Hi Marta, schools, housing associations and small site crews keep asking us for something better than a bucket and shovel for icy paths. I'd like us to do a walk-behind broadcast spreader for rock salt, about 20,000 a year. One person should be able to tip in two 25 kg bags of the 6 mm grade and salt a strip at least 2 m wide at a normal walk (4.8 km/h), about the same on both sides. There must be nothing to charge or fuel, because it sits in a shed most of the year. It works down to -15 °C and gets hosed off afterwards, if we're lucky.

It has to fit through a 900 mm gate and weigh no more than 20 kg empty, so one person can put it in a van. It must stand by itself while it's filled, and if anything has to be lifted to set off, 100 N at the hands is the most I'd accept. The flow has to shut off without dribbling and come back to the same rate every time, with a gloved hand and no more than 50 N. People will lean on the handle, so allow 200 N downward without anything bending. I want five winters out of it, at about 100 full loads a winter.

Use the 15 x 6.00-6 turf tyre on a 6 inch rim that we already buy for the garden carts. Aim for 90 euros to make, boxed. We're a tube and sheet-metal shop, so remember two things: we can't cut gears, and there's money for only one tool for a part longer than half a metre.

# The design

**What the loads come to**

Two bags are 50 kg, about 45 L at 1.1 kg/L. Users fill to the brim, so I size the hopper at about 52 L (funnel 5, stepped middle 15, top 32) and the structure for 57 kg, or 560 N. With 18.3 kg of machine, each wheel carries (57 + 18.3) × 9.81 / 2 = 370 N.

**Where the salt sits**

The hopper lies across the direction of travel with its load over the axle. If the load sat 100 mm further back, the hands would carry 560 × 100 / 658 = 85 N all the way. The wheels tuck under the hopper's ends.

Parked, the machine leans back 7° on a curved foot 309 mm behind the axle. The salt's centre is then 56 mm behind the axle, between tyres and foot. Lifting the bar sets the spinner level, with the bar 1,041 mm above the ground.

**Choices weighed**

| Choice | Taken | Alternative, and why it loses |
|---|---|---|
| Hopper | Moulded PP, 3 mm | 1 mm steel: 0.7 m² weighs 5.5 kg against 1.9 kg, so the machine reaches 21.9 kg. Rotomoulding: at 20 minutes each, 6,700 machine hours a year |
| Chassis | Bent steel tube | Moulded chassis: a second tool over half a metre |
| Spinner drive | Slotted disc and small pinion | Bevel pair: at the same module and ratio it also needs a 112 mm wheel, plus cut teeth and a sealed housing |
| Cornering | One wheel pinned to the axle, one free | Both pinned: in a 1 m turn the outer wheel travels twice as far as the inner, so one skids. Differential: more gears to buy |

**Throwing 2 m from walking pace**

The tyre's radius is 185 mm, so 4.8 km/h turns the axle at 69 rpm. Thirty-two slots on eight teeth give 4 to 1, or 275 rpm. The vane tips, at 122.5 mm radius, run at 3.5 m/s. With friction of 0.35, a grain leaves at 1.23 times tip speed. It falls 373 mm in 0.28 s and lands about 1.2 m out. At 3 to 1 it would reach 0.9 m, which is too short.

The disc is stamped and the pinion sintered, so no teeth are cut. A foot riding on the axle carries the shaft's end and keeps the depth of mesh. Bushes in the support plate and hopper floor take side load.

**Eighteen millimetres of axle**

The wheels stand 106 mm outside the legs, so the axle bends under 370 × 0.106 = 39 N m. At the 4 mm hole for the gear's pin that makes 110 MPa, reversing every turn, and 3 × 110 = 330 MPa in a threefold kerb shock. Drawn C45 yields at about 410 MPa. A 16 mm axle would see 169 MPa, and 507 MPa in the shock, enough to bend it, so I take 18 mm. Two collars set against the leg bushes take side thrust and leave 0.2 mm of float.

**Tubes that take a lean**

With 200 N on the bar of a parked, full machine, the 22 x 2 stem sees 237 MPa at its upper bolt hole, even if it takes the whole moment there. The 27 x 2.2 stand sees 200 MPa at its M8 hole. S235 would yield in the first and have little left in the second, so both are S355.

The 25.4 x 1.5 legs see 70 MPa at their bends from the salt. A threefold kerb shock makes that 210 MPa, so they are S355 too.

**Metering with a glove on**

Salt passes a lift-out screen with cells at least 25.2 mm wide, four grains, then two 28 mm square ports. A stainless slide with 40 mm of stroke covers them. Shut, it laps their rear edges by 10 mm and the sides next to the shaft slot by 3.5 mm. A spring-wire pin through the shaft breaks bridges above the ports.

The lever turns 32° and works the slide through a rod, bell crank and link. A stop clamped in the gauge's curved slot returns the lever to the same rate. A disc spring gives 2 N m of friction, 15 N at the knob, so the lever stays where it is put. That leaves 35 N of the 50 N, about 65 N at the slide.

**Materials and processes at 20,000 a year**

| Pieces | Material | Process, and what it asks |
|---|---|---|
| Frame, stand | S355 tube | CNC bent, drilled, powder coated, the frame's leg ends pressed flat; one 60 mm radius, straights between bends |
| Upper cross tube, handle stem and bar | S355 tube | Sawn, coated; cross tube and stem also notched and drilled |
| Lower cross tube, hub tubes | S235 tube | Sawn, drilled, coated; cross tube notched, hub ends reamed; stock sizes |
| Stand flange, support plate | S235 sheet | Stamped, coated; round corners |
| Lever; gauge plate | S355 sheet | Stamped; lever coated, gauge zinc plated |
| Gear disc, bell crank, link, rod bracket | S235, 2.5 mm | Stamped, 25 µm zinc; holes wider than the sheet |
| Gear hub | S235 | Turned, welded to the disc, 25 µm zinc |
| Axle; spinner shaft | C45; 316 | Cut from bright bar, cross-drilled; axle has 25 µm zinc |
| Control rod | S355 | Bent, threads rolled, zinc plated |
| Rim halves | DC01, 1.5 mm | Pressed, welded, coated; walls open toward the mouth |
| Gate slide | 316 | Stamped and bent |
| Pinion | Stainless | Sintered; straight teeth |
| Hopper, screen, spinner | PP | Moulded; draft, even walls |
| Gate guide; knob | PP-GF30; PA6-GF30 | Moulded |
| Axle and shaft bushes, shaft foot; wheel bushes; grips | Acetal; PA6; TPE | Moulded |

Bought: tyres, valves, set collars, threaded inserts and spacers, the stand's saddle and end plug, friction washers, disc spring, retaining clips, pins, reflective tape and standard fasteners.

**Order of assembly**

1. Weld and coat the rims, cross tubes, stand and handle; weld and plate the gear. Fit tyres and wheel bushes.
2. Slide the notched cross tubes up the legs and bolt them. Press in the axle bushes.
3. Pass the axle through legs, gear and foot. Pin the gear and set the collars.
4. Bolt on the stand and support plate, then fit shaft, pinion and spinner.
5. Fit the wheels, the drive bolt through one hub, washers and split pins.
6. Fit the gate to the hopper, lower the hopper over the shaft and bolt it down. Add the wire pin and screen.
7. Fit handle, gauge and linkage. Set the rod's two nuts so the ports begin to open at the first mark.

**Check against the brief**

| Target | Verdict |
|---|---|
| Two 25 kg bags | Met: about 52 L to the brim, or about 47 L level with the rear lip as it leans parked, against 45 L; sized for 57 kg |
| 6 mm salt | To be tested: the screen's cells and the fully open ports are at least four grains wide. One sixth open, the ports would measure 28 / 6 = 4.7 mm, which holds back the largest grains, so the gauge has no mark there. The lowest marked rate opens them 2 × 28 / 6 = 9.3 mm, itself to be tried; if it clogs, that mark must go too |
| 2 m strip | To be tested: about 2.3 m estimated |
| Even on both sides | To be tested: estimates run from 49/51 to 58/42 as friction rises |
| No charging or fuel | Met: the wheels drive it |
| -15 °C and salt water | To be tested |
| 900 mm gate | Met: 812 mm over the tyres |
| 20 kg empty | Met as drawn: about 18.3 kg. The front leg, longer foot, clutch, means of shifting the fan and any thicker axle have 20 − 18.3 = 1.7 kg between them, still to be weighed |
| Stands while filled | Met for a bag on the middle of the rear lip, 257 mm behind the axle against the foot's 309. Set over about 140 mm to one side, it may tip the empty machine across the line from foot to tyre, if the machine's own 180 N acts 200 mm behind the axle, so the forked foot must also be wide enough to hold it. Missed from the front. A 25 kg bag rested on the front lip acts 110 mm ahead of the axle, 27 N m, and may tip the empty machine forward. Before release it needs a front leg that comes down on parking, more than 110 mm ahead of the axle; its weight, and a fold clear of the salt thrown forward, must be worked out, and the leg tried on an empty machine |
| 100 N lift | Met as drawn: (560 × 56 + 180 × 200) / 757 = 89 N, even if the machine's own weight acted 200 mm behind the axle. The longer foot's weight must still be added |
| Clean shut-off, repeatable rate | To be tested |
| 50 N at the lever | To be tested: under 40 N estimated |
| 200 N on the handle | Met for strength: 237 MPa in S355. Missed for standing: parked and empty, it tips back at 124 N or less (see Weak spots) |
| Five winters, 500 loads | To be tested: about 650 estimated, fewer if salt is left on the axle, as the brief expects; that life must be worked out too |
| 15 x 6.00-6 tyre | Met for the tyre: its seats are 2 × 76.2 = 152.4 mm, 6 inches. The rim is our own pressing; whether the carts' bought rim must be used is still to be asked |
| No gear cutting, one long tool | Met: the hopper's is the only tool over half a metre; those that bend the frame and flatten its ends are small |
| 90 euros | Not costed: parts, labour and box have yet to be added up. The stamped disc, plain tube and identical wheels serve it |

**Weak spots**

The model doesn't yet have the changes needed before release: it still has the single foot 309 mm behind the axle and the 18 mm axle with its pin hole, and it lacks the front leg, the clutch and a means of shifting the fan.

- Parked and empty, the machine tips back at 180 × 309 / (757 − 309) = 124 N on the bar or less. Someone leaning there could fall. Before release the stand's foot must reach 510 mm behind the axle, where the machine's 180 N × (510 − 200) mm outweighs 200 N × (757 − 510) mm. A single foot there would catch the walker's stride, so it must fork like a wheelbarrow's legs for the walker to step between. The fork's shape, strength and weight must be worked out; then lean on it empty, and walk with it, to prove both.
- The pin hole sets the axle's life. With a full hopper, a kerb shock above 410 / 110 = 3.7 times the resting load may still bend the axle there. A thicker axle, or a gear clamped on without a hole, would raise both limits; the choice must be settled before release.
- There is no clutch. A jammed spinner can bend the M5 drive bolt, and pulling backward reverses the spinner. The drive needs a clutch that slips in a jam and runs free backward.
- Salt of 10 mm, or caked salt, may arch on the screen.
- There is no adjuster for the pattern, and wide yards need several passes. At 58/42 the sides aren't about the same, so the ports must get a means of shifting the fan.
- The gate guide may warp by about 0.5 mm. Its four screws pull it to the floor, and the slide's run needs checking on first samples.

design.py (build123d, millimetres) builds the pieces and their assembly, and ends with product, the parts list, where each made piece names the folder of its shop programs. Its other words: bodies: what moves as one, the first standing still; joins: how the copies of a body hold; joints: a tree, each at 0 in the pose drawn; after: joints that move first; holds_by: the pair that keeps a setting, or hand, or load; stops: copies that meet at the end of a range; loops: pins that close a linkage; couples: gears, screws, belts and cables; rolls: how it runs on the floor; order: each copy with the way it comes from, and how far; show: about six seconds of the product at work; along: threaded on before the wire is fixed; carries: the load of its use; yearly: how many are made in a year; spec: the ratings, loads, sizes and flows of such a product; turn: leaves its place by turning. Part 1 of 2:

FILE: design.py
from copy import deepcopy
from math import acos, asin, atan2, cos, degrees, dist, hypot, pi, radians, sin, tan

from build123d import *

# Chassis sizes count from the middle of the axle with the spinner level: x along the axle, y toward the handle, z up.

LEAN = 7  # parked, it leans back on its stand
M4_HOLE, M5_HOLE, M6_HOLE, M8_HOLE = 4.5, 5.5, 6.6, 9
WASHER_T, AXLE_WASHER_T = 1.6, 3
PRESS = 0.09  # interference of the bushes; each bush is also shut in by a collar, a washer, the pinion or the agitator

# Frame and stand
TUBE_D, TUBE_WALL, BEND_R = 25.4, 1.5, 60
TUBE_R, TUBE_BORE = TUBE_D / 2, TUBE_D - 2 * TUBE_WALL
FRAME_X, CRADLE_Z, CRADLE_FRONT, LEG_ANGLE = 230, 350, -138, 30
LEG_TAIL, FLAT_L = 25, 48  # leg beyond the axle, and its pressed end
DRAIN_D, LEG_DRAIN = 4, 31  # drains in the foot, the wheel's centre and each leg, so far above the axle
CROSS_L = 2 * (FRAME_X - 7)
COPE_X, LOWER_COPE_R, UPPER_COPE_R = FRAME_X + 0.1, 12.8, 13.2  # notches seat the cross tubes on the legs; the upper are wider, for the bend
INSERT_X, INSERT_L = FRAME_X - TUBE_R - 2, 15
LOWER_Z, UPPER_Z = 88, 305
LOWER_Y = LOWER_Z * tan(radians(LEG_ANGLE))
CRADLE_REAR = CRADLE_Z * tan(radians(LEG_ANGLE))
LEG_BEND = (CRADLE_REAR - BEND_R / tan(radians(45 - LEG_ANGLE / 2)), CRADLE_Z - BEND_R)  # its centre
UPPER_R = BEND_R - 0.5  # the straight notch lies on a chord of the bend
UPPER_ANGLE = degrees(asin((UPPER_Z - LEG_BEND[1]) / UPPER_R))
UPPER_Y = LEG_BEND[0] + UPPER_R * cos(radians(UPPER_ANGLE))
STAND_D, STAND_WALL = 27, 2.2  # the upper cross tube too
STAND_R, STAND_BORE = STAND_D / 2, STAND_D - 2 * STAND_WALL
SADDLE_D, SADDLE_T = 24, 5  # between the stand and the upper cross tube
STAND_Y = UPPER_Y + STAND_D + SADDLE_T
STAND_KNEE_Z, STAND_SHIN_Z, STAND_HEEL_Z = 269, 36, -105
STAND_IN, STAND_OUT = 25, 36  # slopes above and below the shin bend
FOOT_SLOPE, FOOT_TURN, FOOT_TIP = 12, 35, 62
SOCKET_L, STEM_IN, STEM_BOLTS = 175, 115, (85, 145)  # along the stem: socket and bolts from the stand's top bend, the stem's depth from the socket's mouth
PLATE_T, PLATE_W, PLATE_FRONT, PLATE_REAR = 2, 120, -21, 68
FLANGE_T, FLANGE_W, FLANGE_FRONT, FLANGE_REAR = 3, 116, 38, 112
PLATE_BOLTS = [(x, LOWER_Y) for x in (-42, 0, 42)]
PLATE_Z, FLANGE_Z = LOWER_Z - TUBE_R - PLATE_T, LOWER_Z + TUBE_R

# Handle and control
HANDLE_D, HANDLE_WALL, STEM_ANGLE = 22, 2, 42
BAR_Y, BAR_Z, BAR_L = 658, 856, 530
COPE_EAR = 5  # the notched stem ends this far from the bar's axis
GRIP_D, GRIP_BORE, GRIP_L, GRIP_END = 32, 21.4, 196, 4  # stretched on to the bar
GAUGE_T, GAUGE_R, GAUGE_ARC = 2, 98, (-26, 69)
GAUGE_BOLTS, GAUGE_SPARE, GAUGE_BASE = (160, 239), 224, (122, 251)  # down the stem from the bar
SLOT_R, SLOT_ARC = 85, (-1, 60)
TICK_L, TICK_W, TICK_DEPTH, TICK_STEPS = 6, 1, 0.2, 6  # equal steps of the ports' opening
LEVER_SCALE_R, STOP_SCALE_R = 93, 77  # read at the knob's finger, and at the stop's upper edge
LEVER_T, LEVER_W, CRANK_R, CRANK_ANGLE, ARM_L = 3, 20, 47, -5, 78
PIVOT_SPACER_L, FRICTION_D, FRICTION_T = 20, 18, 1.5  # the spacer locks the bolt to the gauge; the lever turns on two nylon shoulder washers
SPRING_T, SPRING_FREE, SPRING_H = 0.8, 1.5, 1.1  # disc spring: 800 N, so 2 N m of friction and 15 N at the knob
STOP_D, STOP_L = 12, 30
KNOB_T, KNOB_WALL = 11, 3
KNOB_PIN, KNOB_PIN_L, KNOB_PIN_AT = 4, 6, 66  # driven in from the back
FINGER_L, FINGER_T = 10, 4  # on the back of the knob: it runs in the slot, points at the scale and ends the lever's travel
KNOB_OUTLINE = [(45, -14, 2), (76, -14, 30), (114, -22, 4), (117, -4, 4), (37, 38, 5), (33, 20, 5), (45, 14, 2)]
KNOB_POCKETS = [[(81, -12, 2), (111.5, -18.5, 2), (113.5, -5.5, 2), (81, 11.5, 2)], [(47.5, 13, 1), (78, 13, 1), (47.5, 29.5, 1)], [(36.5, 21.5, 2), (44, 17, 1), (44, 31, 1), (39.5, 33.5, 1)]]  # the finger stands on the rib between the last two
ROD_D, ROD_X, ROD_BEND_R, ROD_THREAD, ROD_PLAY = 8, -20, 12, 14, 0.15  # the lock nut and the grip ring leave the lever this play on each side
PIVOT_HOLE, SCREW_HOLE = 8.2, 6.2  # running on 8, and clamped by a shoulder screw
ROD_KNEE = (355, 634)
BELL_Z, BELL_EDGE, ROD_ARM, ROD_ARM_ANGLE, LINK_ARM, LINK_ARM_ANGLE = 345, 11, 48, -136, 82, -94  # the bell crank turns the rod's pull level with the gate
LINK_T, LINK_W, SHOULDER_L = 2.5, 18, 3  # bell crank, link and bracket turn on shoulder screws
BRACKET_L, BRACKET_W, BRACKET_REACH, BRACKET_BEND_R = 42, 20, 12, 2.5
ROD_TIP, ADJUST_THREAD = 22, 45  # two nuts set the rod in its bracket, 7 either way, so that the gate opens at the scale's first mark
CRANK_BOSS_D, CRANK_BOSS_L = 12, 45  # welded through the stand
LINK_PLAY = (SHOULDER_L - LINK_T) / 2
GAUGE_X = -HANDLE_D / 2 - GAUGE_T
LEVER_X = GAUGE_X - PIVOT_SPACER_L - WASHER_T - FRICTION_T - LEVER_T
BRACKET_X = ROD_X - BRACKET_REACH - LINK_T
BELL_X, LINK_X, LUG_X = [BRACKET_X + k * (LINK_T + LINK_PLAY) for k in (1, 2, 3)]

# Wheels and axle
TYRE_R, CROWN_R, CROWN_ARC, TYRE_WALL, TREAD_DEPTH, TREAD_ROWS = 185, 75, 136, 7, 3.5, 44
WHEEL_X, WHEEL_TURN, RIM_T, RIM_R, RIM_FILLET = 336, (-60, 0), 1.5, 84.5, 5  # one wheel serves both sides, valve outward
SEAT_R, SEAT_HALF, SEAT_TAPER, BEAD_GRIP = 76.2, 57.15, 5, 0.4  # the 4.50 x 6 rim of a 15 x 6.00-6 tyre; its beads are stretched on to the seats
RIM_HOLE, RIM_HALF = TUBE_D + 0.3, SEAT_HALF + RIM_T / 2
RIM_BOSS_R, RIM_SPREAD, WELL_R, WELL_H = 19, 15, 45, 28  # the webs part toward the hub, to bear side loads
RIM_LIP, RIM_LIP_ANGLE = 4.5, 70  # the flange's edge is turned away from the tyre
SEAT_MID = SEAT_R - RIM_T / 2 + RIM_T / 2 * tan(radians(SEAT_TAPER))
RIM_PROFILE = [(RIM_BOSS_R, RIM_T / 2 + RIM_SPREAD), (RIM_BOSS_R + RIM_SPREAD, RIM_T / 2), (WELL_R, RIM_T / 2),
               (SEAT_MID - (RIM_HALF - RIM_T / 2 - WELL_H) * tan(radians(SEAT_TAPER)), RIM_T / 2 + WELL_H), (SEAT_MID, RIM_HALF), (RIM_R, RIM_HALF),
               (RIM_R + 2 * RIM_LIP / tan(radians(RIM_LIP_ANGLE)), RIM_HALF + 2 * RIM_LIP)]  # middle of the sheet, as drawn before trimming
VALVE_HOLE, VALVE_R, RIM_DRAIN_R = 11.5, 59, 28  # snap-in valve
HUB_IN, HUB_L, HUB_SEAT_L = 256, 125, 14
AXLE_D, AXLE_L, CLIP_X, CLIP_D, DRIVE_X = 18, 800, 390, 4, 286
BUSH_D, BUSH_BORE, BUSH_FLANGE_T = 23, 18.3, 2
AXLE_BUSH_L, AXLE_BUSH_FLANGE, KEY_W, KEY_R = 18, 31, 4, 13.5  # it lies evenly about the leg's flat, and is keyed in it
WHEEL_BUSH_BORE, WHEEL_BUSH_L, WHEEL_BUSH_FLANGE = 18.5, 12, 28  # nylon: damp swells it more than frost shrinks it
COLLAR_D, COLLAR_L, COLLAR_BORE = 32, 14, 18.1  # set collars, to the sizes of DIN 705, with room for the axle's zinc
COLLAR_X = FRAME_X + AXLE_BUSH_L / 2 + 0.1  # set against the bushes, they take all side thrust and leave the axle 0.2 of float

# Spinner drive
MODULE, SLOTS, TEETH = 3.5, 32, 8  # 4 to 1: at 4.8 km/h the spinner makes 275 rpm
GEAR_PITCH_R = MODULE * SLOTS / 2
GEAR_D, GEAR_T, GEAR_X, GEAR_SLOT_W, GEAR_SLOT_L, GEAR_HOLE = 132, 2.5, 13.5, 6.6, 12, (36, 15)
GEAR_HUB_D, GEAR_SPIGOT_D, GEAR_HUB_L, GEAR_HUB_BORE, GEAR_PIN, GEAR_PIN_AT = 26, 23, 24, 18.2, 4, 16
TOOTH_FLANK, PINION_ROOT_R = [(11, 1.6), (14.5, 2.4), (17, 0.6)], 12.3  # the relieved tip enters each slot 0.7 clear of the driving edge
PINION_Z, PINION_L, PINION_HUB_D, PINION_HUB_L, PINION_T, PINION_PIN, PINION_PIN_AT = 40, 30, 18, 13.5, 4, 3, 7
SHAFT_D, SHAFT_Z, SHAFT_L, AGITATOR_Z, AGITATOR_WIRE = 10, 12, 267, 269, 3
AGITATOR_TAIL = 60  # it sweeps the ports' rear edge, which opens first, and clears the funnel and the guide's nuts by 4
SHAFT_FIT, SHAFT_RUN, END_CHAMFER = 10.1, 10.3, 1
FOOT_D, FOOT_L, FOOT_POST_D, FOOT_H, FOOT_PLAY = 25, 26, 17, 39, 0.5
RING_D, RING_L = 28, 6  # a narrow set collar keeps the foot by the gear
SHAFT_BUSH_D, SHAFT_BUSH_FLATS, SHAFT_BUSH_L, SHAFT_BUSH_FLANGE = 15, 13.6, 8, 19
SPINNER_Z, SPINNER_R, SPINNER_T, SPINNER_DISH, SPINNER_TURN = 180, 124, 3, 8, 67.5
SPINNER_HUB_D, SPINNER_HUB, SPINNER_SCREW_AT, VANE_H, VANE_T = 17, (-16, 26), -9, 24, 2.8

# Hopper: heights from the underside of its floor
WALL, FUNNEL_R, BOWL_R, BOSS_R = 3, 6, 8, 5
LEDGE_H, SKIRT_H, BAND_H, COLLAR_H, LIP_H, TOP_H = 105, 200, 288, 327, 333, 346
FLOOR_Z = CRADLE_Z + TUBE_R - LEDGE_H
# height, half length, half width, corner radius, bow of the ends; rise and inset of the inner face
FUNNEL = [(0, 64, 63, 10, 0.5, 3, 1.4), (LEDGE_H, 213, 117, 12, 1, 3, 1.4)]
BOWL = [(LEDGE_H, 253, 125, 42, 3, 3, 1.8), (SKIRT_H - 3, 336, 149, 38, 10, 2.8, 1.7), (SKIRT_H, 351, 156, 38, 10, 2.4, 2.7),
        (BAND_H, 368, 166, 38, 11, 0, 3), (TOP_H - 1, 371, 168, 38, 11, 0, 3)]
BOSS = [(LEDGE_H, 102, 153, 12, 0, 3, 3), (SKIRT_H, 114, 156, 12, 0, 2.4, 2.7)]
RIM_PLAN, LIP_W, LIP_R = (370, 167, 38, 11), 18, 9
STEP_X, STEP_Y, STEP_PLAN_ANGLE, STEP_R = 248, 35, 6, 28  # the four stepped-in corners
STEP_FOOT, STEP_TOP = (351, 153.5), (365, 158)  # their half length and half width at the skirt and at the band
PANEL_X, PANEL_TOP, PANEL_FOOT, PANEL_Y, PANEL_DRAFT = 166, 289, 215, 162, 3  # sunk label panels
STRIP_L, STRIP_END_L, STRIP_W, STRIP_T, STRIP_TOP = 300, 90, 50, 0.5, 285  # the end strips stop short of the corners
HOPPER_BOLTS = [(s * x, y) for s in (-1, 1) for x, y in ((82, CRADLE_FRONT), (FRAME_X, -58), (FRAME_X, 85))]
SCREEN_L, SCREEN_W, SCREEN_H, SCREEN_BAR, SCREEN_CELLS = 436, 238, 12, 2.8, (15, 8)  # at its underside; the cells are 25 on top, four grains of rock salt and less than a port, and widen downward

# Gate
PORT_SIDE, PORTS = 28, [(-25, 36), (25, 36)]  # so far behind the shaft that the fan lies evenly about the line of travel
STROKE, PORT_LEAD, OVERRUN = 40, 2, 3  # shut, the slide laps the ports by 10; the lever's stops end the stroke, and the slide has room beyond both
SLIDE_T, SLIDE_W, SLIDE_FRONT, SLIDE_REAR, SLIDE_PLAY = 2, 90, -55, 72, 0.4
LUG_Y, LUG_W, LUG_H, LUG_HOLE_H, LUG_BEND_R, TAIL_X = 94, 22, 23, 13, 2, 28
GUIDE_W, GUIDE_T, GUIDE_FRONT, GUIDE_REAR, LIP_Y, LIP_OVER = 118, 2.4, -54, 121, (67, 108), 5
GUIDE_SCREWS = [(x, y) for x in (-52, 52) for y in (-42, 42)]
TRACK_W, TRACK_H = SLIDE_W + 2 * SLIDE_PLAY, SLIDE_T + SLIDE_PLAY
SLIDE_Z = FLOOR_Z - TRACK_H

BASE = (Align.CENTER, Align.CENTER, Align.MIN)


def ahead(point, length, angle):
    """A (y, z) place, so far from point toward the front, rising at angle."""
    return point[0] - length * cos(radians(angle)), point[1] + length * sin(radians(angle))


def on_stem(down, off=0):
    """A (y, z) place, so far down the stem from the bar and so far above its axis."""
    return ahead(ahead((BAR_Y, BAR_Z), down, -STEM_ANGLE), off, 90 - STEM_ANGLE)


def arm_angle(centre, arm, far, rod, side):
    """The angle of an arm whose end is joined to the place far by a rod."""
    span = dist(centre, far)
    return degrees(atan2(far[1] - centre[1], centre[0] - far[0]) + side * acos((arm**2 + span**2 - rod**2) / (2 * arm * span)))


def stand_y(z):
    return STAND_Y - (STAND_KNEE_Z - z) * tan(radians(STAND_IN))


def on_rod(up):
    """A (y, z) place, so far up the rod from the bell crank."""
    return ahead(ROD_EYE, -up, -ROD_SLOPE)


def bell_swing(travel):
    return LINK_ARM_ANGLE - arm_angle(BELL, LINK_ARM, (LUG_Y + travel, LUG[1]), LINK_L, -1)


def lever_swing(travel):
    """How far the lever is raised when the slide is so far from wide open."""
    return arm_angle(PIVOT, CRANK_R, ahead(BELL, ROD_ARM, ROD_ARM_ANGLE - bell_swing(travel)), dist(CRANK, ROD_EYE), 1) - CRANK_ANGLE


STEM_REACH = (BAR_Y - STAND_Y) / cos(radians(STEM_ANGLE))
STEM_L = STEM_REACH - SOCKET_L + STEM_IN
PIVOT = on_stem(168, 35)
CRANK, STOP = ahead(PIVOT, CRANK_R, CRANK_ANGLE), ahead(PIVOT, SLOT_R, SLOT_ARC[0])
ARM_ANGLE = degrees(atan2(STOP[1] - CRANK[1], CRANK[0] - STOP[0]) + asin((LEVER_W + STOP_D) / 2 / dist(STOP, CRANK)))
LUG = (LUG_Y, SLIDE_Z + LUG_HOLE_H)
BELL = (STAND_Y, BELL_Z)
ROD_EYE, LINK_EYE = ahead(BELL, ROD_ARM, ROD_ARM_ANGLE), ahead(BELL, LINK_ARM, LINK_ARM_ANGLE)
LINK_L, LINK_SLOPE = dist(LINK_EYE, LUG), degrees(atan2(LINK_EYE[1] - LUG[1], LINK_EYE[0] - LUG[0]))
ROD_SLOPE = degrees(atan2(ROD_KNEE[1] - ROD_EYE[1], ROD_KNEE[0] - ROD_EYE[0]))
BELL_SWING, SHUT = bell_swing(STROKE), lever_swing(STROKE)
FINGER_OPEN = SLOT_ARC[1] + degrees((M6_HOLE - FINGER_L) / 2 / SLOT_R) - SHUT
RATES = [lever_swing(PORT_LEAD + k * PORT_SIDE / TICK_STEPS) for k in range(TICK_STEPS + 1) if k != TICK_STEPS - 1]  # no mark one step open: 4.7 holds back the largest grains
TICKS = [(LEVER_SCALE_R, FINGER_OPEN + a) for a in (*RATES, SHUT)] + [(STOP_SCALE_R, SLOT_ARC[0] + degrees(STOP_D / 2 / SLOT_R) + a) for a in RATES]

LEG_END = ahead((0, 0), LEG_TAIL, LEG_ANGLE - 90)
FRAME_SIDE = [LEG_END, (CRADLE_REAR, CRADLE_Z), (CRADLE_FRONT, CRADLE_Z)]
FRAME_PATH = [(-FRAME_X, *p) for p in FRAME_SIDE] + [(FRAME_X, *p) for p in FRAME_SIDE[::-1]]
HEEL = (stand_y(STAND_SHIN_Z) + (STAND_SHIN_Z - STAND_HEEL_Z) * tan(radians(STAND_OUT)), STAND_HEEL_Z)
HEEL_CLEAR = TYRE_R - HEEL[0] * sin(radians(LEAN)) + HEEL[1] * cos(radians(LEAN)) - STAND_R
FOOT_RUN = (HEEL_CLEAR - BEND_R * (1 - cos(radians(LEAN + FOOT_SLOPE)))) / sin(radians(LEAN + FOOT_SLOPE))  # until the curl meets the ground
TOE = ahead(HEEL, -FOOT_RUN - BEND_R * tan(radians(FOOT_TURN / 2)), FOOT_SLOPE)
TOE_END = ahead(TOE, -FOOT_TIP, FOOT_SLOPE - FOOT_TURN)
STAND_PATH = [(0, *p) for p in (on_stem(STEM_REACH - SOCKET_L), on_stem(STEM_REACH), (STAND_Y, STAND_KNEE_Z), (stand_y(STAND_SHIN_Z), STAND_SHIN_Z), HEEL, TOE, TOE_END)]
ROD_PATH = [(LEVER_X - ROD_THREAD, *CRANK), (ROD_X, *CRANK), (ROD_X, *ROD_KNEE), (ROD_X, *on_rod(ROD_TIP))]

# Drilled holes: a point on the axis, and its direction
STEM_UP, STEM_ACROSS = (0, *ahead((0, 0), -1, -STEM_ANGLE)), (0, *ahead((0, 0), 1, 90 - STEM_ANGLE))
ROD_UP, ROD_DOWN = [(0, *ahead((0, 0), s, -ROD_SLOPE)) for s in (-1, 1)]
CROSS_SEATS = [(LOWER_Y, LOWER_Z), (UPPER_Y, UPPER_Z)]
STEM_JOINT = [(0, *on_stem(STEM_REACH - s)) for s in STEM_BOLTS]
FRAME_HOLES = [((x, y, CRADLE_Z), (0, 0, -1), M6_HOLE) for x, y in HOPPER_BOLTS] + [((s * FRAME_X, *p), (-s, 0, 0), M6_HOLE) for s in (-1, 1) for p in CROSS_SEATS]
LEG_DRAINS = [((s * FRAME_X, *ahead((0, 0), -LEG_DRAIN, LEG_ANGLE - 90)), (-s, 0, 0), DRAIN_D) for s in (-1, 1)]
STAND_HOLES = [(p, STEM_ACROSS, M6_HOLE) for p in STEM_JOINT] + [((0, STAND_Y, UPPER_Z), (0, -1, 0), M8_HOLE), ((0, *BELL), (1, 0, 0), CRANK_BOSS_D + 0.2),
                                                                 ((0, *ahead(HEEL, 10 - FOOT_RUN, FOOT_SLOPE)), (0, *ahead((0, 0), 1, FOOT_SLOPE + 90)), DRAIN_D)]
STEM_HOLES = [((0, 0, s - STEM_REACH), (0, 1, 0), M6_HOLE) for s in STEM_BOLTS] + [((0, 0, -s), (1, 0, 0), M6_HOLE) for s in GAUGE_BOLTS]
LOWER_HOLES = [((0, 0, x), (cos(radians(LEG_ANGLE)), sin(radians(LEG_ANGLE)), 0), M6_HOLE) for x, _ in PLATE_BOLTS]
UPPER_HOLES = [((0, 0, 0), (sin(radians(UPPER_ANGLE)), cos(radians(UPPER_ANGLE)), 0), M8_HOLE)]
HUB_HOLES = [((0, 0, DRIVE_X - HUB_IN), (0, 1, 0), M5_HOLE)]
AXLE_HOLES = [((0, 0, s * CLIP_X), (1, 0, 0), CLIP_D) for s in (-1, 1)] + [((0, 0, DRIVE_X), (0, 1, 0), M5_HOLE), ((0, 0, GEAR_X + GEAR_PIN_AT), (0, 1, 0), GEAR_PIN)]
SHAFT_HOLES = [((0, 0, z - SHAFT_Z), (1, 0, 0), d) for z, d in ((PINION_Z + PINION_PIN_AT, PINION_PIN), (SPINNER_Z + SPINNER_SCREW_AT, M4_HOLE), (AGITATOR_Z, AGITATOR_WIRE + 0.3))]
GEAR_HUB_HOLES = [((0, 0, GEAR_PIN_AT), (0, 1, 0), GEAR_PIN)]
PINION_HOLES = [((0, 0, PINION_PIN_AT), (1, 0, 0), PINION_PIN)]

SPINNER_HOLES = [((0, 0, SPINNER_SCREW_AT), (1, 0, 0), M4_HOLE)]


def along(point, way):
    return Location(Plane(point, z_dir=way))


def drills(holes, length=32):
    return [along(point, way) * Cylinder(d / 2, length, mode=Mode.PRIVATE) for point, way, d in holes]


def rounded(corners):
    """A face from corners (x, y, radius)."""
    with BuildSketch() as outline:
        Polygon(*[c[:2] for c in corners], align=None)
        for x, y, r in corners:
            if r:
                fillet(outline.vertices().sort_by_distance((x, y, 0))[0], r)
    face = outline.face()
    return face if face.normal_at().Z > 0 else -face


def bent(path, radius, d, wall=0):
    with BuildPart() as bar:
        with BuildLine() as centre:
            FilletPolyline(path, radius=radius)
        with BuildSketch(Plane(path[0], z_dir=Vector(path[1]) - Vector(path[0]))):
            Circle(d / 2)
            if wall:
                Circle(d / 2 - wall, mode=Mode.SUBTRACT)
        sweep(path=centre.wire())
    return bar.part

def tube(d, bore, length, start=0, holes=(), edge=0):
    """A straight length along z with its cross holes."""
    with BuildPart() as piece:
        with BuildSketch(Plane.XY.offset(start)):
            Circle(d / 2)
            if bore:
                Circle(bore / 2, mode=Mode.SUBTRACT)
        extrude(amount=length)
        if edge:
            chamfer(piece.edges().filter_by(GeomType.CIRCLE), edge)
        if holes:
            add(drills(holes), mode=Mode.SUBTRACT)
    return piece.part


def turned(profile):
    """A solid of revolution about z from corners (r, z) or (r, z, radius)."""
    face = rounded([(*p, 0)[:3] for p in profile])
    with BuildPart() as piece:
        with BuildSketch(Plane.XZ):
            add(face)
        revolve()
    return piece.part


# ---- frame, stand and handle

def leg_end():
    """The pressed end of a leg, along z from its tip, thin in x."""
    flat_w, round_at = pi * (TUBE_D - TUBE_WALL) / 2 + TUBE_WALL, FLAT_L + 1.2 * TUBE_D
    with BuildPart() as end:
        for inset, mode in ((0, Mode.ADD), (TUBE_WALL - 0.05, Mode.SUBTRACT)):
            with BuildSketch(Plane.XY.offset(FLAT_L)):
                SlotOverall(flat_w - 2 * inset, 2 * (TUBE_WALL - inset), rotation=90)
            with BuildSketch(Plane.XY.offset(round_at)):
                Circle(TUBE_R - (inset and TUBE_WALL))
            loft(ruled=True, mode=mode)
        with BuildSketch():
            SlotOverall(flat_w, 2 * TUBE_WALL, rotation=90)
        extrude(amount=FLAT_L)
        with BuildSketch(Plane.YZ), Locations((0, LEG_TAIL)):
            Circle(BUSH_D / 2)
            Rectangle(KEY_W, KEY_R, align=(Align.CENTER, Align.MAX))
        extrude(amount=TUBE_R, both=True, mode=Mode.SUBTRACT)
    return end.part, round_at


def make_frame():
    end, round_at = leg_end()
    start = ahead(LEG_END, -round_at, LEG_ANGLE - 90)
    run = bent([(-FRAME_X, *start), *FRAME_PATH[1:-1], (FRAME_X, *start)], BEND_R, TUBE_D, TUBE_WALL)
    with BuildPart() as frame:
        add(run)
        with Locations(*[Location((s * FRAME_X, *LEG_END), (-LEG_ANGLE, 0, 0)) for s in (-1, 1)]):
            add(end)
        add(drills(FRAME_HOLES + LEG_DRAINS), mode=Mode.SUBTRACT)
    return frame.part


def cross_tube(d, bore, holes, cope_r):
    """Along z, notched along x at both ends."""
    with BuildPart() as cross:
        add(tube(d, bore, CROSS_L, -CROSS_L / 2, holes))
        with Locations((0, 0, -COPE_X), (0, 0, COPE_X)):
            Cylinder(cope_r, 2 * d, rotation=(0, 90, 0), mode=Mode.SUBTRACT)
    return cross.part


def make_upper_cross_tube():
    return cross_tube(STAND_D, STAND_BORE, UPPER_HOLES, UPPER_COPE_R)


def make_lower_cross_tube():
    return cross_tube(TUBE_D, TUBE_BORE, LOWER_HOLES, LOWER_COPE_R)


def make_stand():
    with BuildPart() as stand:
        add(bent(STAND_PATH, BEND_R, STAND_D, STAND_WALL))
        add(drills(STAND_HOLES), mode=Mode.SUBTRACT)
    return stand.part


def make_stand_flange():
    notch_r = STAND_R + 0.3
    notch_y = stand_y(FLANGE_Z) - STAND_R / cos(radians(STAND_IN)) + notch_r - 0.1
    with BuildPart() as flange:
        with BuildSketch() as plan:
            with Locations((0, (FLANGE_FRONT + FLANGE_REAR) / 2)):
                Rectangle(FLANGE_W, FLANGE_REAR - FLANGE_FRONT)
            with Locations((0, notch_y + notch_r)):
                SlotOverall(4 * notch_r, 2 * notch_r, rotation=90, mode=Mode.SUBTRACT)
            fillet(plan.vertices().group_by(Axis.Y)[0] + plan.vertices().group_by(Axis.Y)[-1], 2)
            with Locations(*PLATE_BOLTS):
                Circle(M6_HOLE / 2, mode=Mode.SUBTRACT)
        extrude(amount=FLANGE_T)
    return flange.part


def shaft_bush_seat():
    """Two flats keep the bush from turning."""
    with BuildSketch(mode=Mode.PRIVATE) as seat:
        Circle(SHAFT_BUSH_D / 2)
        Rectangle(SHAFT_BUSH_FLATS, 2 * SHAFT_BUSH_D, mode=Mode.INTERSECT)
    return seat.sketch


def make_support_plate():
    with BuildPart() as plate:
        with BuildSketch():
            with Locations((0, (PLATE_FRONT + PLATE_REAR) / 2)):
                RectangleRounded(PLATE_W, PLATE_REAR - PLATE_FRONT, 3)
            add(shaft_bush_seat(), mode=Mode.SUBTRACT)
            with Locations(*PLATE_BOLTS):
                SlotOverall(M6_HOLE + 3, M6_HOLE + 0.4, mode=Mode.SUBTRACT)  # the plate is slid until the shaft turns freely, then bolted
        extrude(amount=PLATE_T)
    return plate.part


def make_handle_stem():
    with BuildPart() as stem:
        add(tube(HANDLE_D, HANDLE_D - 2 * HANDLE_WALL, STEM_L - COPE_EAR, -STEM_L, STEM_HOLES))
        Cylinder(HANDLE_D / 2, 2 * HANDLE_D, rotation=(0, 90, 0), mode=Mode.SUBTRACT)
    return stem.part


def make_handle_bar():
    return tube(HANDLE_D, HANDLE_D - 2 * HANDLE_WALL, BAR_L, -BAR_L / 2)


def make_grip():
    bore = GRIP_BORE / 2
    return turned([(0, 0), (bore, 0), (bore, GRIP_END - GRIP_L), (GRIP_D / 2, GRIP_END - GRIP_L, 2), (GRIP_D / 2, GRIP_END, 5), (0, GRIP_END)])


# ---- flow control; flat pieces are drawn in (y, z) about the lever's pivot

def from_pivot(point):
    return point[0] - PIVOT[0], point[1] - PIVOT[1]


def gauge_blank():
    arc = [ahead((0, 0), GAUGE_R, a) for a in (GAUGE_ARC[0], sum(GAUGE_ARC) / 2, GAUGE_ARC[1])]
    slot = [ahead((0, 0), SLOT_R, a) for a in (SLOT_ARC[0], sum(SLOT_ARC) / 2, SLOT_ARC[1])]
    with BuildPart() as gauge:
        with BuildSketch() as plan:
            with BuildLine():
                ThreePointArc(*arc)
                Polyline(arc[2], *[from_pivot(on_stem(s, -HANDLE_D / 2)) for s in GAUGE_BASE], arc[0])
            make_face()
            fillet(plan.vertices(), 3)
            SlotArc(Edge.make_three_point_arc(*slot), M6_HOLE, mode=Mode.SUBTRACT)
            with Locations((0, 0), *[from_pivot(on_stem(s)) for s in (*GAUGE_BOLTS, GAUGE_SPARE)]):
                Circle(M6_HOLE / 2, mode=Mode.SUBTRACT)
        extrude(amount=GAUGE_T, dir=(0, 0, 1))
    return gauge.part


def make_gauge_plate():
    with BuildPart() as gauge:
        add(gauge_blank())
        with BuildSketch():
            with Locations(*[Location(ahead((0, 0), r, a), -a) for r, a in TICKS]):
                Rectangle(TICK_L, TICK_W)
        extrude(amount=TICK_DEPTH, mode=Mode.SUBTRACT)
    return gauge.part


def make_lever():
    crank = from_pivot(CRANK)
    with BuildPart() as lever:
        with BuildSketch() as plan:
            SlotCenterPoint(ahead((0, 0), CRANK_R / 2, CRANK_ANGLE), crank, LEVER_W)
            with Locations(Location(ahead(crank, ARM_L / 2, ARM_ANGLE), -ARM_ANGLE)):
                Rectangle(ARM_L, LEVER_W)
            fillet(plan.vertices().sort_by(Axis.X)[:2] + [plan.vertices().sort_by_distance((crank[0], crank[1] + LEVER_W / 2, 0))[0]], 3)
            with Locations((0, 0), crank):
                Circle(PIVOT_HOLE / 2, mode=Mode.SUBTRACT)
            with Locations(ahead(crank, KNOB_PIN_AT, ARM_ANGLE)):
                Circle(KNOB_PIN / 2, mode=Mode.SUBTRACT)
        extrude(amount=LEVER_T)
    return lever.part


def make_knob():
    """Drawn along the lever's outer arm from the rod's hole; -z is its back."""
    outline, pockets, mouth = rounded(KNOB_OUTLINE), [rounded(p) for p in KNOB_POCKETS], KNOB_OUTLINE[0][0]
    pivot = Pos(Vector(-CRANK_R, 0).rotate(Axis.Z, CRANK_ANGLE - ARM_ANGLE)) * Rot(0, 0, FINGER_OPEN - ARM_ANGLE)
    tip = LEVER_X + LEVER_T / 2 - GAUGE_X - GAUGE_T - 1.5
    with BuildPart() as knob:
        extrude(outline, KNOB_T / 2, both=True, taper=2)
        fillet(knob.edges().group_by(Axis.Z)[0] + knob.edges().group_by(Axis.Z)[-1], 1.2)
        for pocket in pockets:
            extrude(Pos(0, 0, -KNOB_T / 2) * pocket, KNOB_T - KNOB_WALL, taper=1, mode=Mode.SUBTRACT)
        with BuildSketch(Plane.XY.offset(tip)):
            with Locations(pivot * Pos(SLOT_R, 0)):
                SlotOverall(FINGER_L - 0.1, FINGER_T, rotation=90)
        extrude(amount=KNOB_T / 2 - 1 - tip, taper=-0.6)
        with Locations(((mouth + ARM_L) / 2, 0)):
            Box(ARM_L - mouth, LEVER_W, LEVER_T - 0.08, mode=Mode.SUBTRACT)
        with Locations((KNOB_PIN_AT, 0, -KNOB_T / 2)):
            Cylinder(KNOB_PIN / 2 + 0.2, KNOB_T, mode=Mode.SUBTRACT)
    return knob.part


def make_control_rod():
    return bent(ROD_PATH, ROD_BEND_R, ROD_D)


def bracket_blank(length):
    """The flat of the rod's bracket, from its eye along x."""
    with BuildSketch(mode=Mode.PRIVATE) as blank:
        Circle(BRACKET_W / 2)
        Rectangle(length, BRACKET_W, align=(Align.MIN, Align.CENTER))
        Circle(PIVOT_HOLE / 2, mode=Mode.SUBTRACT)
    return blank.sketch


def make_rod_bracket():
    root, outer, hole = BRACKET_L - BRACKET_BEND_R, BRACKET_BEND_R + LINK_T, LINK_T + BRACKET_REACH
    with BuildPart() as bracket:
        extrude(bracket_blank(root), LINK_T)
        revolve(bracket.faces().sort_by(Axis.X)[-1], Axis((root, 0, outer), (0, -1, 0)), 90)
        with BuildSketch(Plane.YZ.offset(BRACKET_L)), Locations((0, hole)):
            Circle(BRACKET_W / 2)
            Rectangle(BRACKET_W, hole - outer, align=(Align.CENTER, Align.MAX))
            Circle(PIVOT_HOLE / 2, mode=Mode.SUBTRACT)
        extrude(amount=LINK_T)
    return bracket.part


def make_bell_crank():
    """Drawn about its own pivot."""
    eyes = [ahead((0, 0), LINK_ARM, LINK_ARM_ANGLE), ahead((0, 0), ROD_ARM, ROD_ARM_ANGLE)]
    with BuildPart() as crank:
        with BuildSketch():
            Polygon((0, 0), *eyes, align=None)
            offset(amount=BELL_EDGE)
            Circle(PIVOT_HOLE / 2, mode=Mode.SUBTRACT)
            with Locations(*eyes):
                Circle(SCREW_HOLE / 2, mode=Mode.SUBTRACT)
        extrude(amount=LINK_T)
    return crank.part


def make_gate_link():
    with BuildPart() as link:
        with BuildSketch():
            SlotCenterPoint((LINK_L / 2, 0), (0, 0), LINK_W)
            with Locations((0, 0), (LINK_L, 0)):
                Circle(PIVOT_HOLE / 2, mode=Mode.SUBTRACT)
        extrude(amount=LINK_T)
    return link.part


def ports(wider=0, longer=0):
    with BuildSketch(mode=Mode.PRIVATE) as openings:
        with Locations(*PORTS):
            RectangleRounded(PORT_SIDE + 2 * wider, PORT_SIDE + 2 * longer, 3)
    return openings.sketch


def slide_blank(lug):
    """The flat of the slide; lug is how far its tab stands out beyond the bend's start."""
    root, right, near, far = LUG_X + SLIDE_T + LUG_BEND_R, TAIL_X, LUG_Y - LUG_W / 2, LUG_Y + LUG_W / 2
    tab = [(root - lug, far, 5), (root - lug, near, 5)] if lug else [(root, far, 0), (root, near, 0)]
    outline = rounded([(-SLIDE_W / 2, SLIDE_FRONT, 4), (SLIDE_W / 2, SLIDE_FRONT, 4), (SLIDE_W / 2, SLIDE_REAR, 3), (right, SLIDE_REAR, 3), (right, far, 4), *tab, (root + 3, near, 2), (root + 3, SLIDE_REAR, 2), (-SLIDE_W / 2, SLIDE_REAR, 3)])
    with BuildSketch(mode=Mode.PRIVATE) as blank:
        add(outline)
        add(ports(0, PORT_LEAD), mode=Mode.SUBTRACT)
        with Locations((0, -STROKE / 2)):
            SlotCenterToCenter(STROKE + 2 * OVERRUN, SHAFT_BUSH_D, rotation=90, mode=Mode.SUBTRACT)
    return blank.sketch


def make_gate_slide():
    outer = LUG_BEND_R + SLIDE_T
    ear = rounded([(LUG_Y - LUG_W / 2, outer, 0), (LUG_Y + LUG_W / 2, outer, 0), (LUG_Y + LUG_W / 2, LUG_H, 5), (LUG_Y - LUG_W / 2, LUG_H, 5)])
    blank = slide_blank(0)
    with BuildPart() as slide:
        extrude(blank, SLIDE_T)
        revolve(slide.faces().filter_by(Axis.X).sort_by_distance((LUG_X, LUG_Y, 0))[0], Axis((LUG_X + outer, 0, outer), (0, 1, 0)), 90)
        with BuildSketch(Plane.YZ.offset(LUG_X)):
            add(ear)
            with Locations((LUG_Y, LUG_HOLE_H)):
                Circle(SCREW_HOLE / 2, mode=Mode.SUBTRACT)
        extrude(amount=SLIDE_T)
    return slide.part


def under_lips():
    """The windows through which the guide's two lips are moulded."""
    with BuildSketch(mode=Mode.PRIVATE) as windows:
        with GridLocations(TRACK_W - LIP_OVER - 1, 0, 2, 1), Locations((0, sum(LIP_Y) / 2)):
            Rectangle(LIP_OVER + 1, LIP_Y[1] - LIP_Y[0] + 2)
    return windows.sketch


def make_gate_guide():
    length = GUIDE_REAR - GUIDE_FRONT
    with BuildPart() as guide:
        with BuildSketch(Plane.XY.offset(TRACK_H)):
            with Locations((0, GUIDE_FRONT + length / 2)):
                RectangleRounded(GUIDE_W, length, 5)
        extrude(amount=-TRACK_H - GUIDE_T, taper=1)
        with BuildSketch():
            with Locations((0, GUIDE_FRONT)):
                Rectangle(TRACK_W, SLIDE_REAR + STROKE + OVERRUN - GUIDE_FRONT, align=(Align.CENTER, Align.MIN))
                Rectangle(2 * TAIL_X + 2, length, align=(Align.CENTER, Align.MIN))
        extrude(amount=TRACK_H, mode=Mode.SUBTRACT)
        with BuildSketch(Plane.XY.offset(TRACK_H)):
            with GridLocations(TRACK_W - LIP_OVER + 3, 0, 2, 1), Locations((0, sum(LIP_Y) / 2)):
                Rectangle(LIP_OVER + 3, LIP_Y[1] - LIP_Y[0])
        extrude(amount=GUIDE_T)
        with BuildSketch():
            add([ports(1, 1), under_lips()])
            Circle(SHAFT_BUSH_D / 2 + 0.2)
        extrude(amount=-GUIDE_T, mode=Mode.SUBTRACT)
        with Locations(*GUIDE_SCREWS):
            Hole(M4_HOLE / 2)
    return guide.part


# ---- hopper

def plan(z, a, b, r, bow):
    """A level outline: straight sides, bowed ends, round corners."""
    with BuildSketch(Plane.XY.offset(z), mode=Mode.PRIVATE) as outline:
        with BuildLine():
            for s in (1, -1):
                ends = (s * (a - bow), -s * b), (s * (a - bow), s * b)
                ThreePointArc(ends[0], (s * a, 0), ends[1]) if bow else Line(*ends)
                Line(ends[1], (-s * (a - bow), s * b))
        make_face()
        fillet(outline.vertices(), r)
    return outline.sketch.face()


def lofted(faces):
    return Solid.make_loft([f.outer_wire() for f in faces], ruled=True)


def shaped(rows, edge, k):
    """A body through its rows, with the edge of its bottom rounded."""
    body = lofted([plan(z + k * rise, a - k * inset, b - k * inset, r - k * inset, bow) for z, a, b, r, bow, rise, inset in rows])
    return body.fillet(edge - k * WALL, body.edges().group_by(Axis.Z)[0])


def step_size(z):
    return [lo + (hi - lo) * (z - SKIRT_H) / (BAND_H - SKIRT_H) for lo, hi in zip(STEP_FOOT, STEP_TOP)]


def corner_step(k):
    """What is sunk into one corner below the band."""
    w, sections = k * WALL, []
    for z, lean in ((SKIRT_H - 30, 4), (BAND_H + w, 0)):
        a, b = (v - w for v in step_size(z))
        x0, y0, slope = STEP_X - w - lean, STEP_Y - w - lean, tan(radians(STEP_PLAN_ANGLE))
        sections.append(Pos(0, 0, z) * rounded([(x0, b, 0), (a - b * slope, b, STEP_R - w), (a - y0 * slope, y0, 0), (420, y0, 0), (420, 220, 0), (x0, 220, 0)]))
    return lofted(sections)


def panel_y(z):
    return PANEL_Y - (PANEL_TOP - z) * tan(radians(PANEL_DRAFT))


def label_panel(k):
    w = k * WALL
    return lofted([Pos(0, panel_y(z) - w + 20, z) * Rectangle(2 * (PANEL_X + w + lean), 40, mode=Mode.PRIVATE).face() for z, lean in ((PANEL_FOOT, 2), (PANEL_TOP + w, 0))])


def rim_plan(z, out):
    a, b, r, bow = RIM_PLAN
    return Pos(0, 0, z) * Face(plan(0, a, b, r, bow).outer_wire().offset_2d(out))


def hopper_form(k):
    """The hopper as a solid: k = 0 is its outside, k = 1 the room within."""
    step, panel = corner_step(k), label_panel(k)
    steps = [step, step.mirror(Plane.YZ), step.mirror(Plane.XZ), step.rotate(Axis.Z, 180)]
    bodies = [shaped(FUNNEL, FUNNEL_R, k), shaped(BOWL, BOWL_R, k), shaped(BOSS, BOSS_R, k)]
    collar = rim_plan(COLLAR_H + k * WALL, 4 - k * WALL)
    with BuildPart() as form:
        add(bodies)
        add([*steps, panel, panel.rotate(Axis.Z, 180)], mode=Mode.SUBTRACT)
        extrude(collar, TOP_H - COLLAR_H - (0.5 if k == 0 else -2), dir=(0, 0, 1), taper=-1.5)
    return form.part


def lip_form(k):
    """The turned-down lip as a solid: k = 0 is its outside, k = 1 its underside."""
    outline = rim_plan(LIP_H - k, LIP_W - k * WALL)
    with BuildPart() as lip:
        extrude(outline, TOP_H - LIP_H - k * (WALL - 1), dir=(0, 0, 1), taper=5)
        fillet(lip.edges().group_by(Axis.Z)[-1], LIP_R - k * WALL)
    return lip.part

def make_hopper():
    lip, outside, room = lip_form(0) - lip_form(1), hopper_form(0), hopper_form(1)
    with BuildPart() as hopper:
        add([outside, lip])
        add(room, mode=Mode.SUBTRACT)
        with BuildSketch():
            add([ports(), shaft_bush_seat()])
            with Locations(*GUIDE_SCREWS):
                Circle(M4_HOLE / 2)
        extrude(amount=WALL, mode=Mode.SUBTRACT)
        with BuildSketch(Plane.XY.offset(LEDGE_H)):
            with Locations(*HOPPER_BOLTS):
                Circle(M6_HOLE / 2 + 0.7)
        extrude(amount=WALL, mode=Mode.SUBTRACT)
    return hopper.part


def reflector(length):
    return Box(length, STRIP_W, STRIP_T, align=BASE)

def end_reflector_place(sx, sy):
    z, y, slope = STRIP_TOP - STRIP_W / 2, STEP_Y + 1 + STRIP_END_L / 2, tan(radians(STEP_PLAN_ANGLE))
    lean = (STEP_TOP[0] - STEP_FOOT[0]) / (BAND_H - SKIRT_H)
    return Location(Plane((sx * (step_size(z)[0] - y * slope), sy * y, FLOOR_Z + z), x_dir=(-sx * slope, sy, 0), z_dir=(sx, sy * slope, -lean)))


def make_screen():
    nx, ny = SCREEN_CELLS
    px, py = (SCREEN_L - SCREEN_BAR) / nx, (SCREEN_W - SCREEN_BAR) / ny
    with BuildPart() as cell:
        with BuildSketch():
            Rectangle(px - SCREEN_BAR, py - SCREEN_BAR)
        extrude(amount=SCREEN_H, taper=2)
    with BuildPart() as screen:
        with BuildSketch():
            RectangleRounded(SCREEN_L, SCREEN_W, 4)
        extrude(amount=SCREEN_H, taper=-2)
        with GridLocations(px, py, nx, ny):
            add(cell.part, mode=Mode.SUBTRACT)
    return screen.part


# ---- drive

def make_axle():
    return tube(AXLE_D, 0, AXLE_L, -AXLE_L / 2, AXLE_HOLES, END_CHAMFER)


def make_spinner_shaft():
    return tube(SHAFT_D, 0, SHAFT_L, 0, SHAFT_HOLES, END_CHAMFER)


def bush(d, bore, length, flange):
    """A flanged bush: its seat is straight, with a tapered lead-in; the bore has draft."""
    r, b, t, draft = (d + PRESS) / 2, bore / 2, BUSH_FLANGE_T, 0.01 * length
    return turned([(b + draft, -length), (r - 0.5, -length), (r, -2 * length / 3), (r, 0), (flange / 2, 0), (flange / 2, t), (b + 0.5, t), (b, t - 0.5), (b, 0)])


def make_axle_bush():
    """z = 0 is the outer face of the leg's flat; the key lies along x."""
    r, b, t = (BUSH_D + PRESS) / 2, BUSH_BORE / 2, BUSH_FLANGE_T + 0.5
    inner, outer, seat = -AXLE_BUSH_L / 2 - TUBE_WALL, AXLE_BUSH_L / 2 - TUBE_WALL, 2 * TUBE_WALL + 1
    with BuildPart() as keyed:
        with BuildSketch():
            Rectangle(KEY_R - 0.3, KEY_W - 0.2, align=(Align.MIN, Align.CENTER))
        extrude(amount=-seat, taper=1)
        Cylinder(r - 1, 4 * seat, mode=Mode.SUBTRACT)
        add(turned([(b + 0.1, inner), (r - 0.5, inner), (r, -seat), (r, 0), (AXLE_BUSH_FLANGE / 2, 0), (AXLE_BUSH_FLANGE / 2, t), (r, t, 0.8), (r - 0.1, outer), (b + 0.1, outer), (b, 0)]))
    return keyed.part


def make_wheel_bush():
    return bush(BUSH_D, WHEEL_BUSH_BORE, WHEEL_BUSH_L, WHEEL_BUSH_FLANGE)


def make_shaft_bush():
    with BuildPart() as keyed:
        add(bush(SHAFT_BUSH_D, SHAFT_RUN, SHAFT_BUSH_L, SHAFT_BUSH_FLANGE))
        with BuildSketch():
            Circle(SHAFT_BUSH_FLANGE / 2)
            Rectangle(SHAFT_BUSH_FLATS + PRESS, SHAFT_BUSH_FLANGE + 2, mode=Mode.SUBTRACT)
        extrude(amount=-SHAFT_BUSH_L, mode=Mode.SUBTRACT)
    return keyed.part


def make_gear_disc():
    with BuildPart() as disc:
        with BuildSketch():
            Circle(GEAR_D / 2)
            Circle(GEAR_SPIGOT_D / 2 + 0.1, mode=Mode.SUBTRACT)
            with PolarLocations(GEAR_PITCH_R, SLOTS, start_angle=180 / SLOTS):
                SlotOverall(GEAR_SLOT_L, GEAR_SLOT_W, mode=Mode.SUBTRACT)
            with Locations(GEAR_HOLE):
                Circle(3, mode=Mode.SUBTRACT)
        extrude(amount=GEAR_T)
    return disc.part


def make_gear_hub():
    b, s, r = GEAR_HUB_BORE / 2, GEAR_SPIGOT_D / 2, GEAR_HUB_D / 2
    with BuildPart() as hub:
        add(turned([(b, 0), (s - 0.4, 0), (s, 0.4), (s, GEAR_T), (r, GEAR_T), (r, GEAR_HUB_L), (b, GEAR_HUB_L)]))
        add(drills(GEAR_HUB_HOLES), mode=Mode.SUBTRACT)
    return hub.part


def pinion_outline():
    other = [(x, -y) for x, y in TOOTH_FLANK]
    with BuildSketch(mode=Mode.PRIVATE) as tooth:
        with BuildLine():
            ThreePointArc(*other)
            Line(other[2], TOOTH_FLANK[2])
            ThreePointArc(*TOOTH_FLANK[::-1])
            Line(TOOTH_FLANK[0], other[0])
        make_face()
    with BuildSketch(mode=Mode.PRIVATE) as outline:
        Circle(PINION_ROOT_R)
        with PolarLocations(0, TEETH):
            add(tooth.sketch)
        fillet(outline.vertices(), 0.5)
    return outline.sketch


def make_pinion():
    teeth = pinion_outline()
    with BuildPart() as pinion:
        Cylinder(PINION_HUB_D / 2, PINION_L, align=BASE)
        extrude(Pos(0, 0, PINION_HUB_L) * teeth, PINION_T)
        Hole(SHAFT_FIT / 2)
        add(drills(PINION_HOLES), mode=Mode.SUBTRACT)
    return pinion.part


def make_shaft_foot():
    with BuildPart() as foot:
        Cylinder(FOOT_D / 2, FOOT_L, rotation=(0, 90, 0))
        Cone(FOOT_POST_D / 2 + 0.5, FOOT_POST_D / 2 - 0.2, FOOT_H, align=BASE)
        Cylinder(BUSH_BORE / 2, FOOT_L, rotation=(0, 90, 0), mode=Mode.SUBTRACT)
        with Locations((0, 0, SHAFT_Z)):
            Cone(SHAFT_RUN / 2 - 0.05, SHAFT_RUN / 2 + 0.22, FOOT_H - SHAFT_Z, align=BASE, mode=Mode.SUBTRACT)
    return foot.part


def dish(low, high, reach=SPINNER_R + 10):
    rise = SPINNER_DISH * reach / SPINNER_R
    return turned([(0, low), (12, low), (reach, low + rise), (reach, high + rise), (12, high), (0, high)])


def spinner_moulding():
    plate, above = dish(0, SPINNER_T), dish(SPINNER_T / 2, 40)
    low, high, r = *SPINNER_HUB, SPINNER_HUB_D / 2
    with BuildPart() as vanes:
        with BuildSketch() as cross:
            for turn in (0, 90):
                Rectangle(2 * SPINNER_R - 3, VANE_T, rotation=turn)
            fillet([v for v in cross.vertices() if hypot(v.X, v.Y) > r], 1)
        extrude(amount=VANE_H, taper=1)
        add(above, mode=Mode.INTERSECT)
    hub = turned([(0, low), (r - 0.3, low), (r, 0), (r, SPINNER_T), (r - 0.4, high, 1), (0, high)])
    with BuildPart() as spinner:
        with BuildSketch() as square:
            RegularPolygon(SPINNER_R + 2, 4)
            fillet(square.vertices(), 5)
        extrude(amount=VANE_H)
        add(plate, mode=Mode.INTERSECT)
        add([vanes.part, hub])
        add(turned([(0, low), (4.4, low), (4.85, high), (0, high)]), mode=Mode.SUBTRACT)
    return spinner.part


def make_spinner():
    with BuildPart() as spinner:
        add(spinner_moulding())
        Hole(SHAFT_FIT / 2)
        add(drills(SPINNER_HOLES), mode=Mode.SUBTRACT)
    return spinner.part


# ---- wheels

def rim_sheet(inner, top, *run_out):
    """The pressed shape of a rim half, outside the radius inner and below top."""
    with BuildPart() as sheet:
        with BuildSketch(Plane.XZ):
            with BuildLine() as middle:
                FilletPolyline((inner - 1, RIM_PROFILE[0][1]), *RIM_PROFILE, *run_out, radius=RIM_FILLET)
            make_face(middle.wire().offset_2d(RIM_T / 2).edges())
            with Locations((inner, top)):
                Rectangle(2 * RIM_R, 2 * top, align=(Align.MIN, Align.MAX), mode=Mode.INTERSECT)
        revolve()
    return sheet.part


VALVE_AT, VALVE_WAY = (VALVE_R, 0, VALVE_R - WELL_R + RIM_T / 2), (-1, 0, 1)
RIM_HOLES = [(VALVE_AT, VALVE_WAY, VALVE_HOLE), ((RIM_DRAIN_R, 0, RIM_BOSS_R + RIM_SPREAD - RIM_DRAIN_R + RIM_T / 2), (1, 0, 1), DRAIN_D)]


def make_rim_half():
    return rim_sheet(RIM_HOLE / 2, RIM_HALF + RIM_LIP)


def make_valve_rim_half():
    with BuildPart() as half:
        add(make_rim_half())
        add(drills(RIM_HOLES, 6), mode=Mode.SUBTRACT)
    return half.part


def make_hub_tube():
    with BuildPart() as hub:
        add(tube(TUBE_D, TUBE_BORE, HUB_L, 0, HUB_HOLES))
        with Locations((0, 0, 0), (0, 0, HUB_L)):
            Cylinder(BUSH_D / 2, 2 * HUB_SEAT_L, mode=Mode.SUBTRACT)
    return hub.part


def casing(inset, foot, bore=SEAT_R - BEAD_GRIP):
    """The tyre's outside, less inset, down to its beads; foot is half of its width there."""
    with BuildPart() as form:
        with BuildSketch(Plane.XZ):
            with BuildLine():
                crown = CenterArc((TYRE_R - CROWN_R, 0), CROWN_R - inset, -CROWN_ARC / 2, CROWN_ARC)
                for s, end in ((-1, 0), (1, 1)):
                    TangentArc(crown @ end, (RIM_R + 1, s * foot), tangent=s * (crown % end))
                FilletPolyline((RIM_R + 1, -foot), (bore, -foot), (bore - foot * tan(radians(SEAT_TAPER)), 0), (bore, foot), (RIM_R + 1, foot), radius=RIM_FILLET)
            make_face()
        revolve()
    return form.part


def make_tyre():
    """15 x 6.00-6 turf tyre: rows of chevron blocks, staggered."""
    bead, lugs = SEAT_HALF, []
    skin = (casing(0, bead + 1) - casing(TREAD_DEPTH + 2, bead - 2, SEAT_R - 10)).rotate(Axis.Z, 180)
    zigzag = lambda z: 8 * abs((z / 18) % 2 - 1)
    for row, edges in enumerate(([-66, -36, 0, 36, 66], [-66, -54, -18, 18, 54, 66])):
        for lo, hi in zip(edges, edges[1:]):
            zs = [lo + 2, *range((lo // 18 + 1) * 18, hi, 18), hi - 2]
            face = Plane.YZ.offset(138) * rounded([(zigzag(z) + 6, z, 0) for z in zs] + [(zigzag(z) - 13, z, 0) for z in zs[::-1]])
            lugs += (Solid.extrude(face, (60, 0, 0)) & skin).rotate(Axis.Z, row * 360 / TREAD_ROWS).solids()
    carcass = casing(TREAD_DEPTH, bead) - casing(TREAD_DEPTH + TYRE_WALL, bead - 2 * TYRE_WALL, SEAT_R - 10)
    return carcass.fuse(*[deepcopy(lug).rotate(Axis.Z, k * 720 / TREAD_ROWS) for k in range(TREAD_ROWS // 2) for lug in lugs])


# ---- standard parts

def hexagon(flats, height, bore=0):
    with BuildPart() as piece:
        with BuildSketch():
            RegularPolygon(flats / 2, 6, major_radius=False)
            if bore:
                Circle(bore / 2, mode=Mode.SUBTRACT)
        extrude(amount=height)
    return piece.part


def hex_bolt(d, length):
    flats, head = {5: (8, 3.5), 6: (10, 4), 8: (13, 5.3)}[d]
    return hexagon(flats, head) + tube(d, 0, length, -length)


def pan_screw(length):
    # without its cross recess
    return turned([(0, -length), (2, -length), (2, 0), (4, 0), (4, 3.1, 1.8), (0, 3.1)])


def lock_nut(d):
    flats, body, height = {4: (7, 3.2, 5), 5: (8, 4.7, 6.2), 6: (10, 5.2, 7), 8: (13, 6.8, 9.2)}[d]
    return hexagon(flats, body, d) + tube(0.9 * flats, d, height)


def wing_nut():
    wings = Plane.XZ * rounded([(-5, 2.8, 0), (5, 2.8, 0), (15, 13.8, 1), (10.2, 15.6, 1), (4, 7.8, 0), (-4, 7.8, 0), (-10.2, 15.6, 1), (-15, 13.8, 1)])
    return turned([(0, 0), (6, 0), (4.8, 7.8), (0, 7.8)]) + extrude(wings, 1.2, both=True) - Cylinder(3, 40)


def shoulder_screw():
    """ISO 7379: an 8 mm shoulder and an M6 thread."""
    return tube(13, 0, 5.5) - Pos(0, 0, 2.5) * hexagon(4, 3) + tube(8, 0, SHOULDER_L, -SHOULDER_L) + tube(6, 0, 11, -SHOULDER_L - 11)
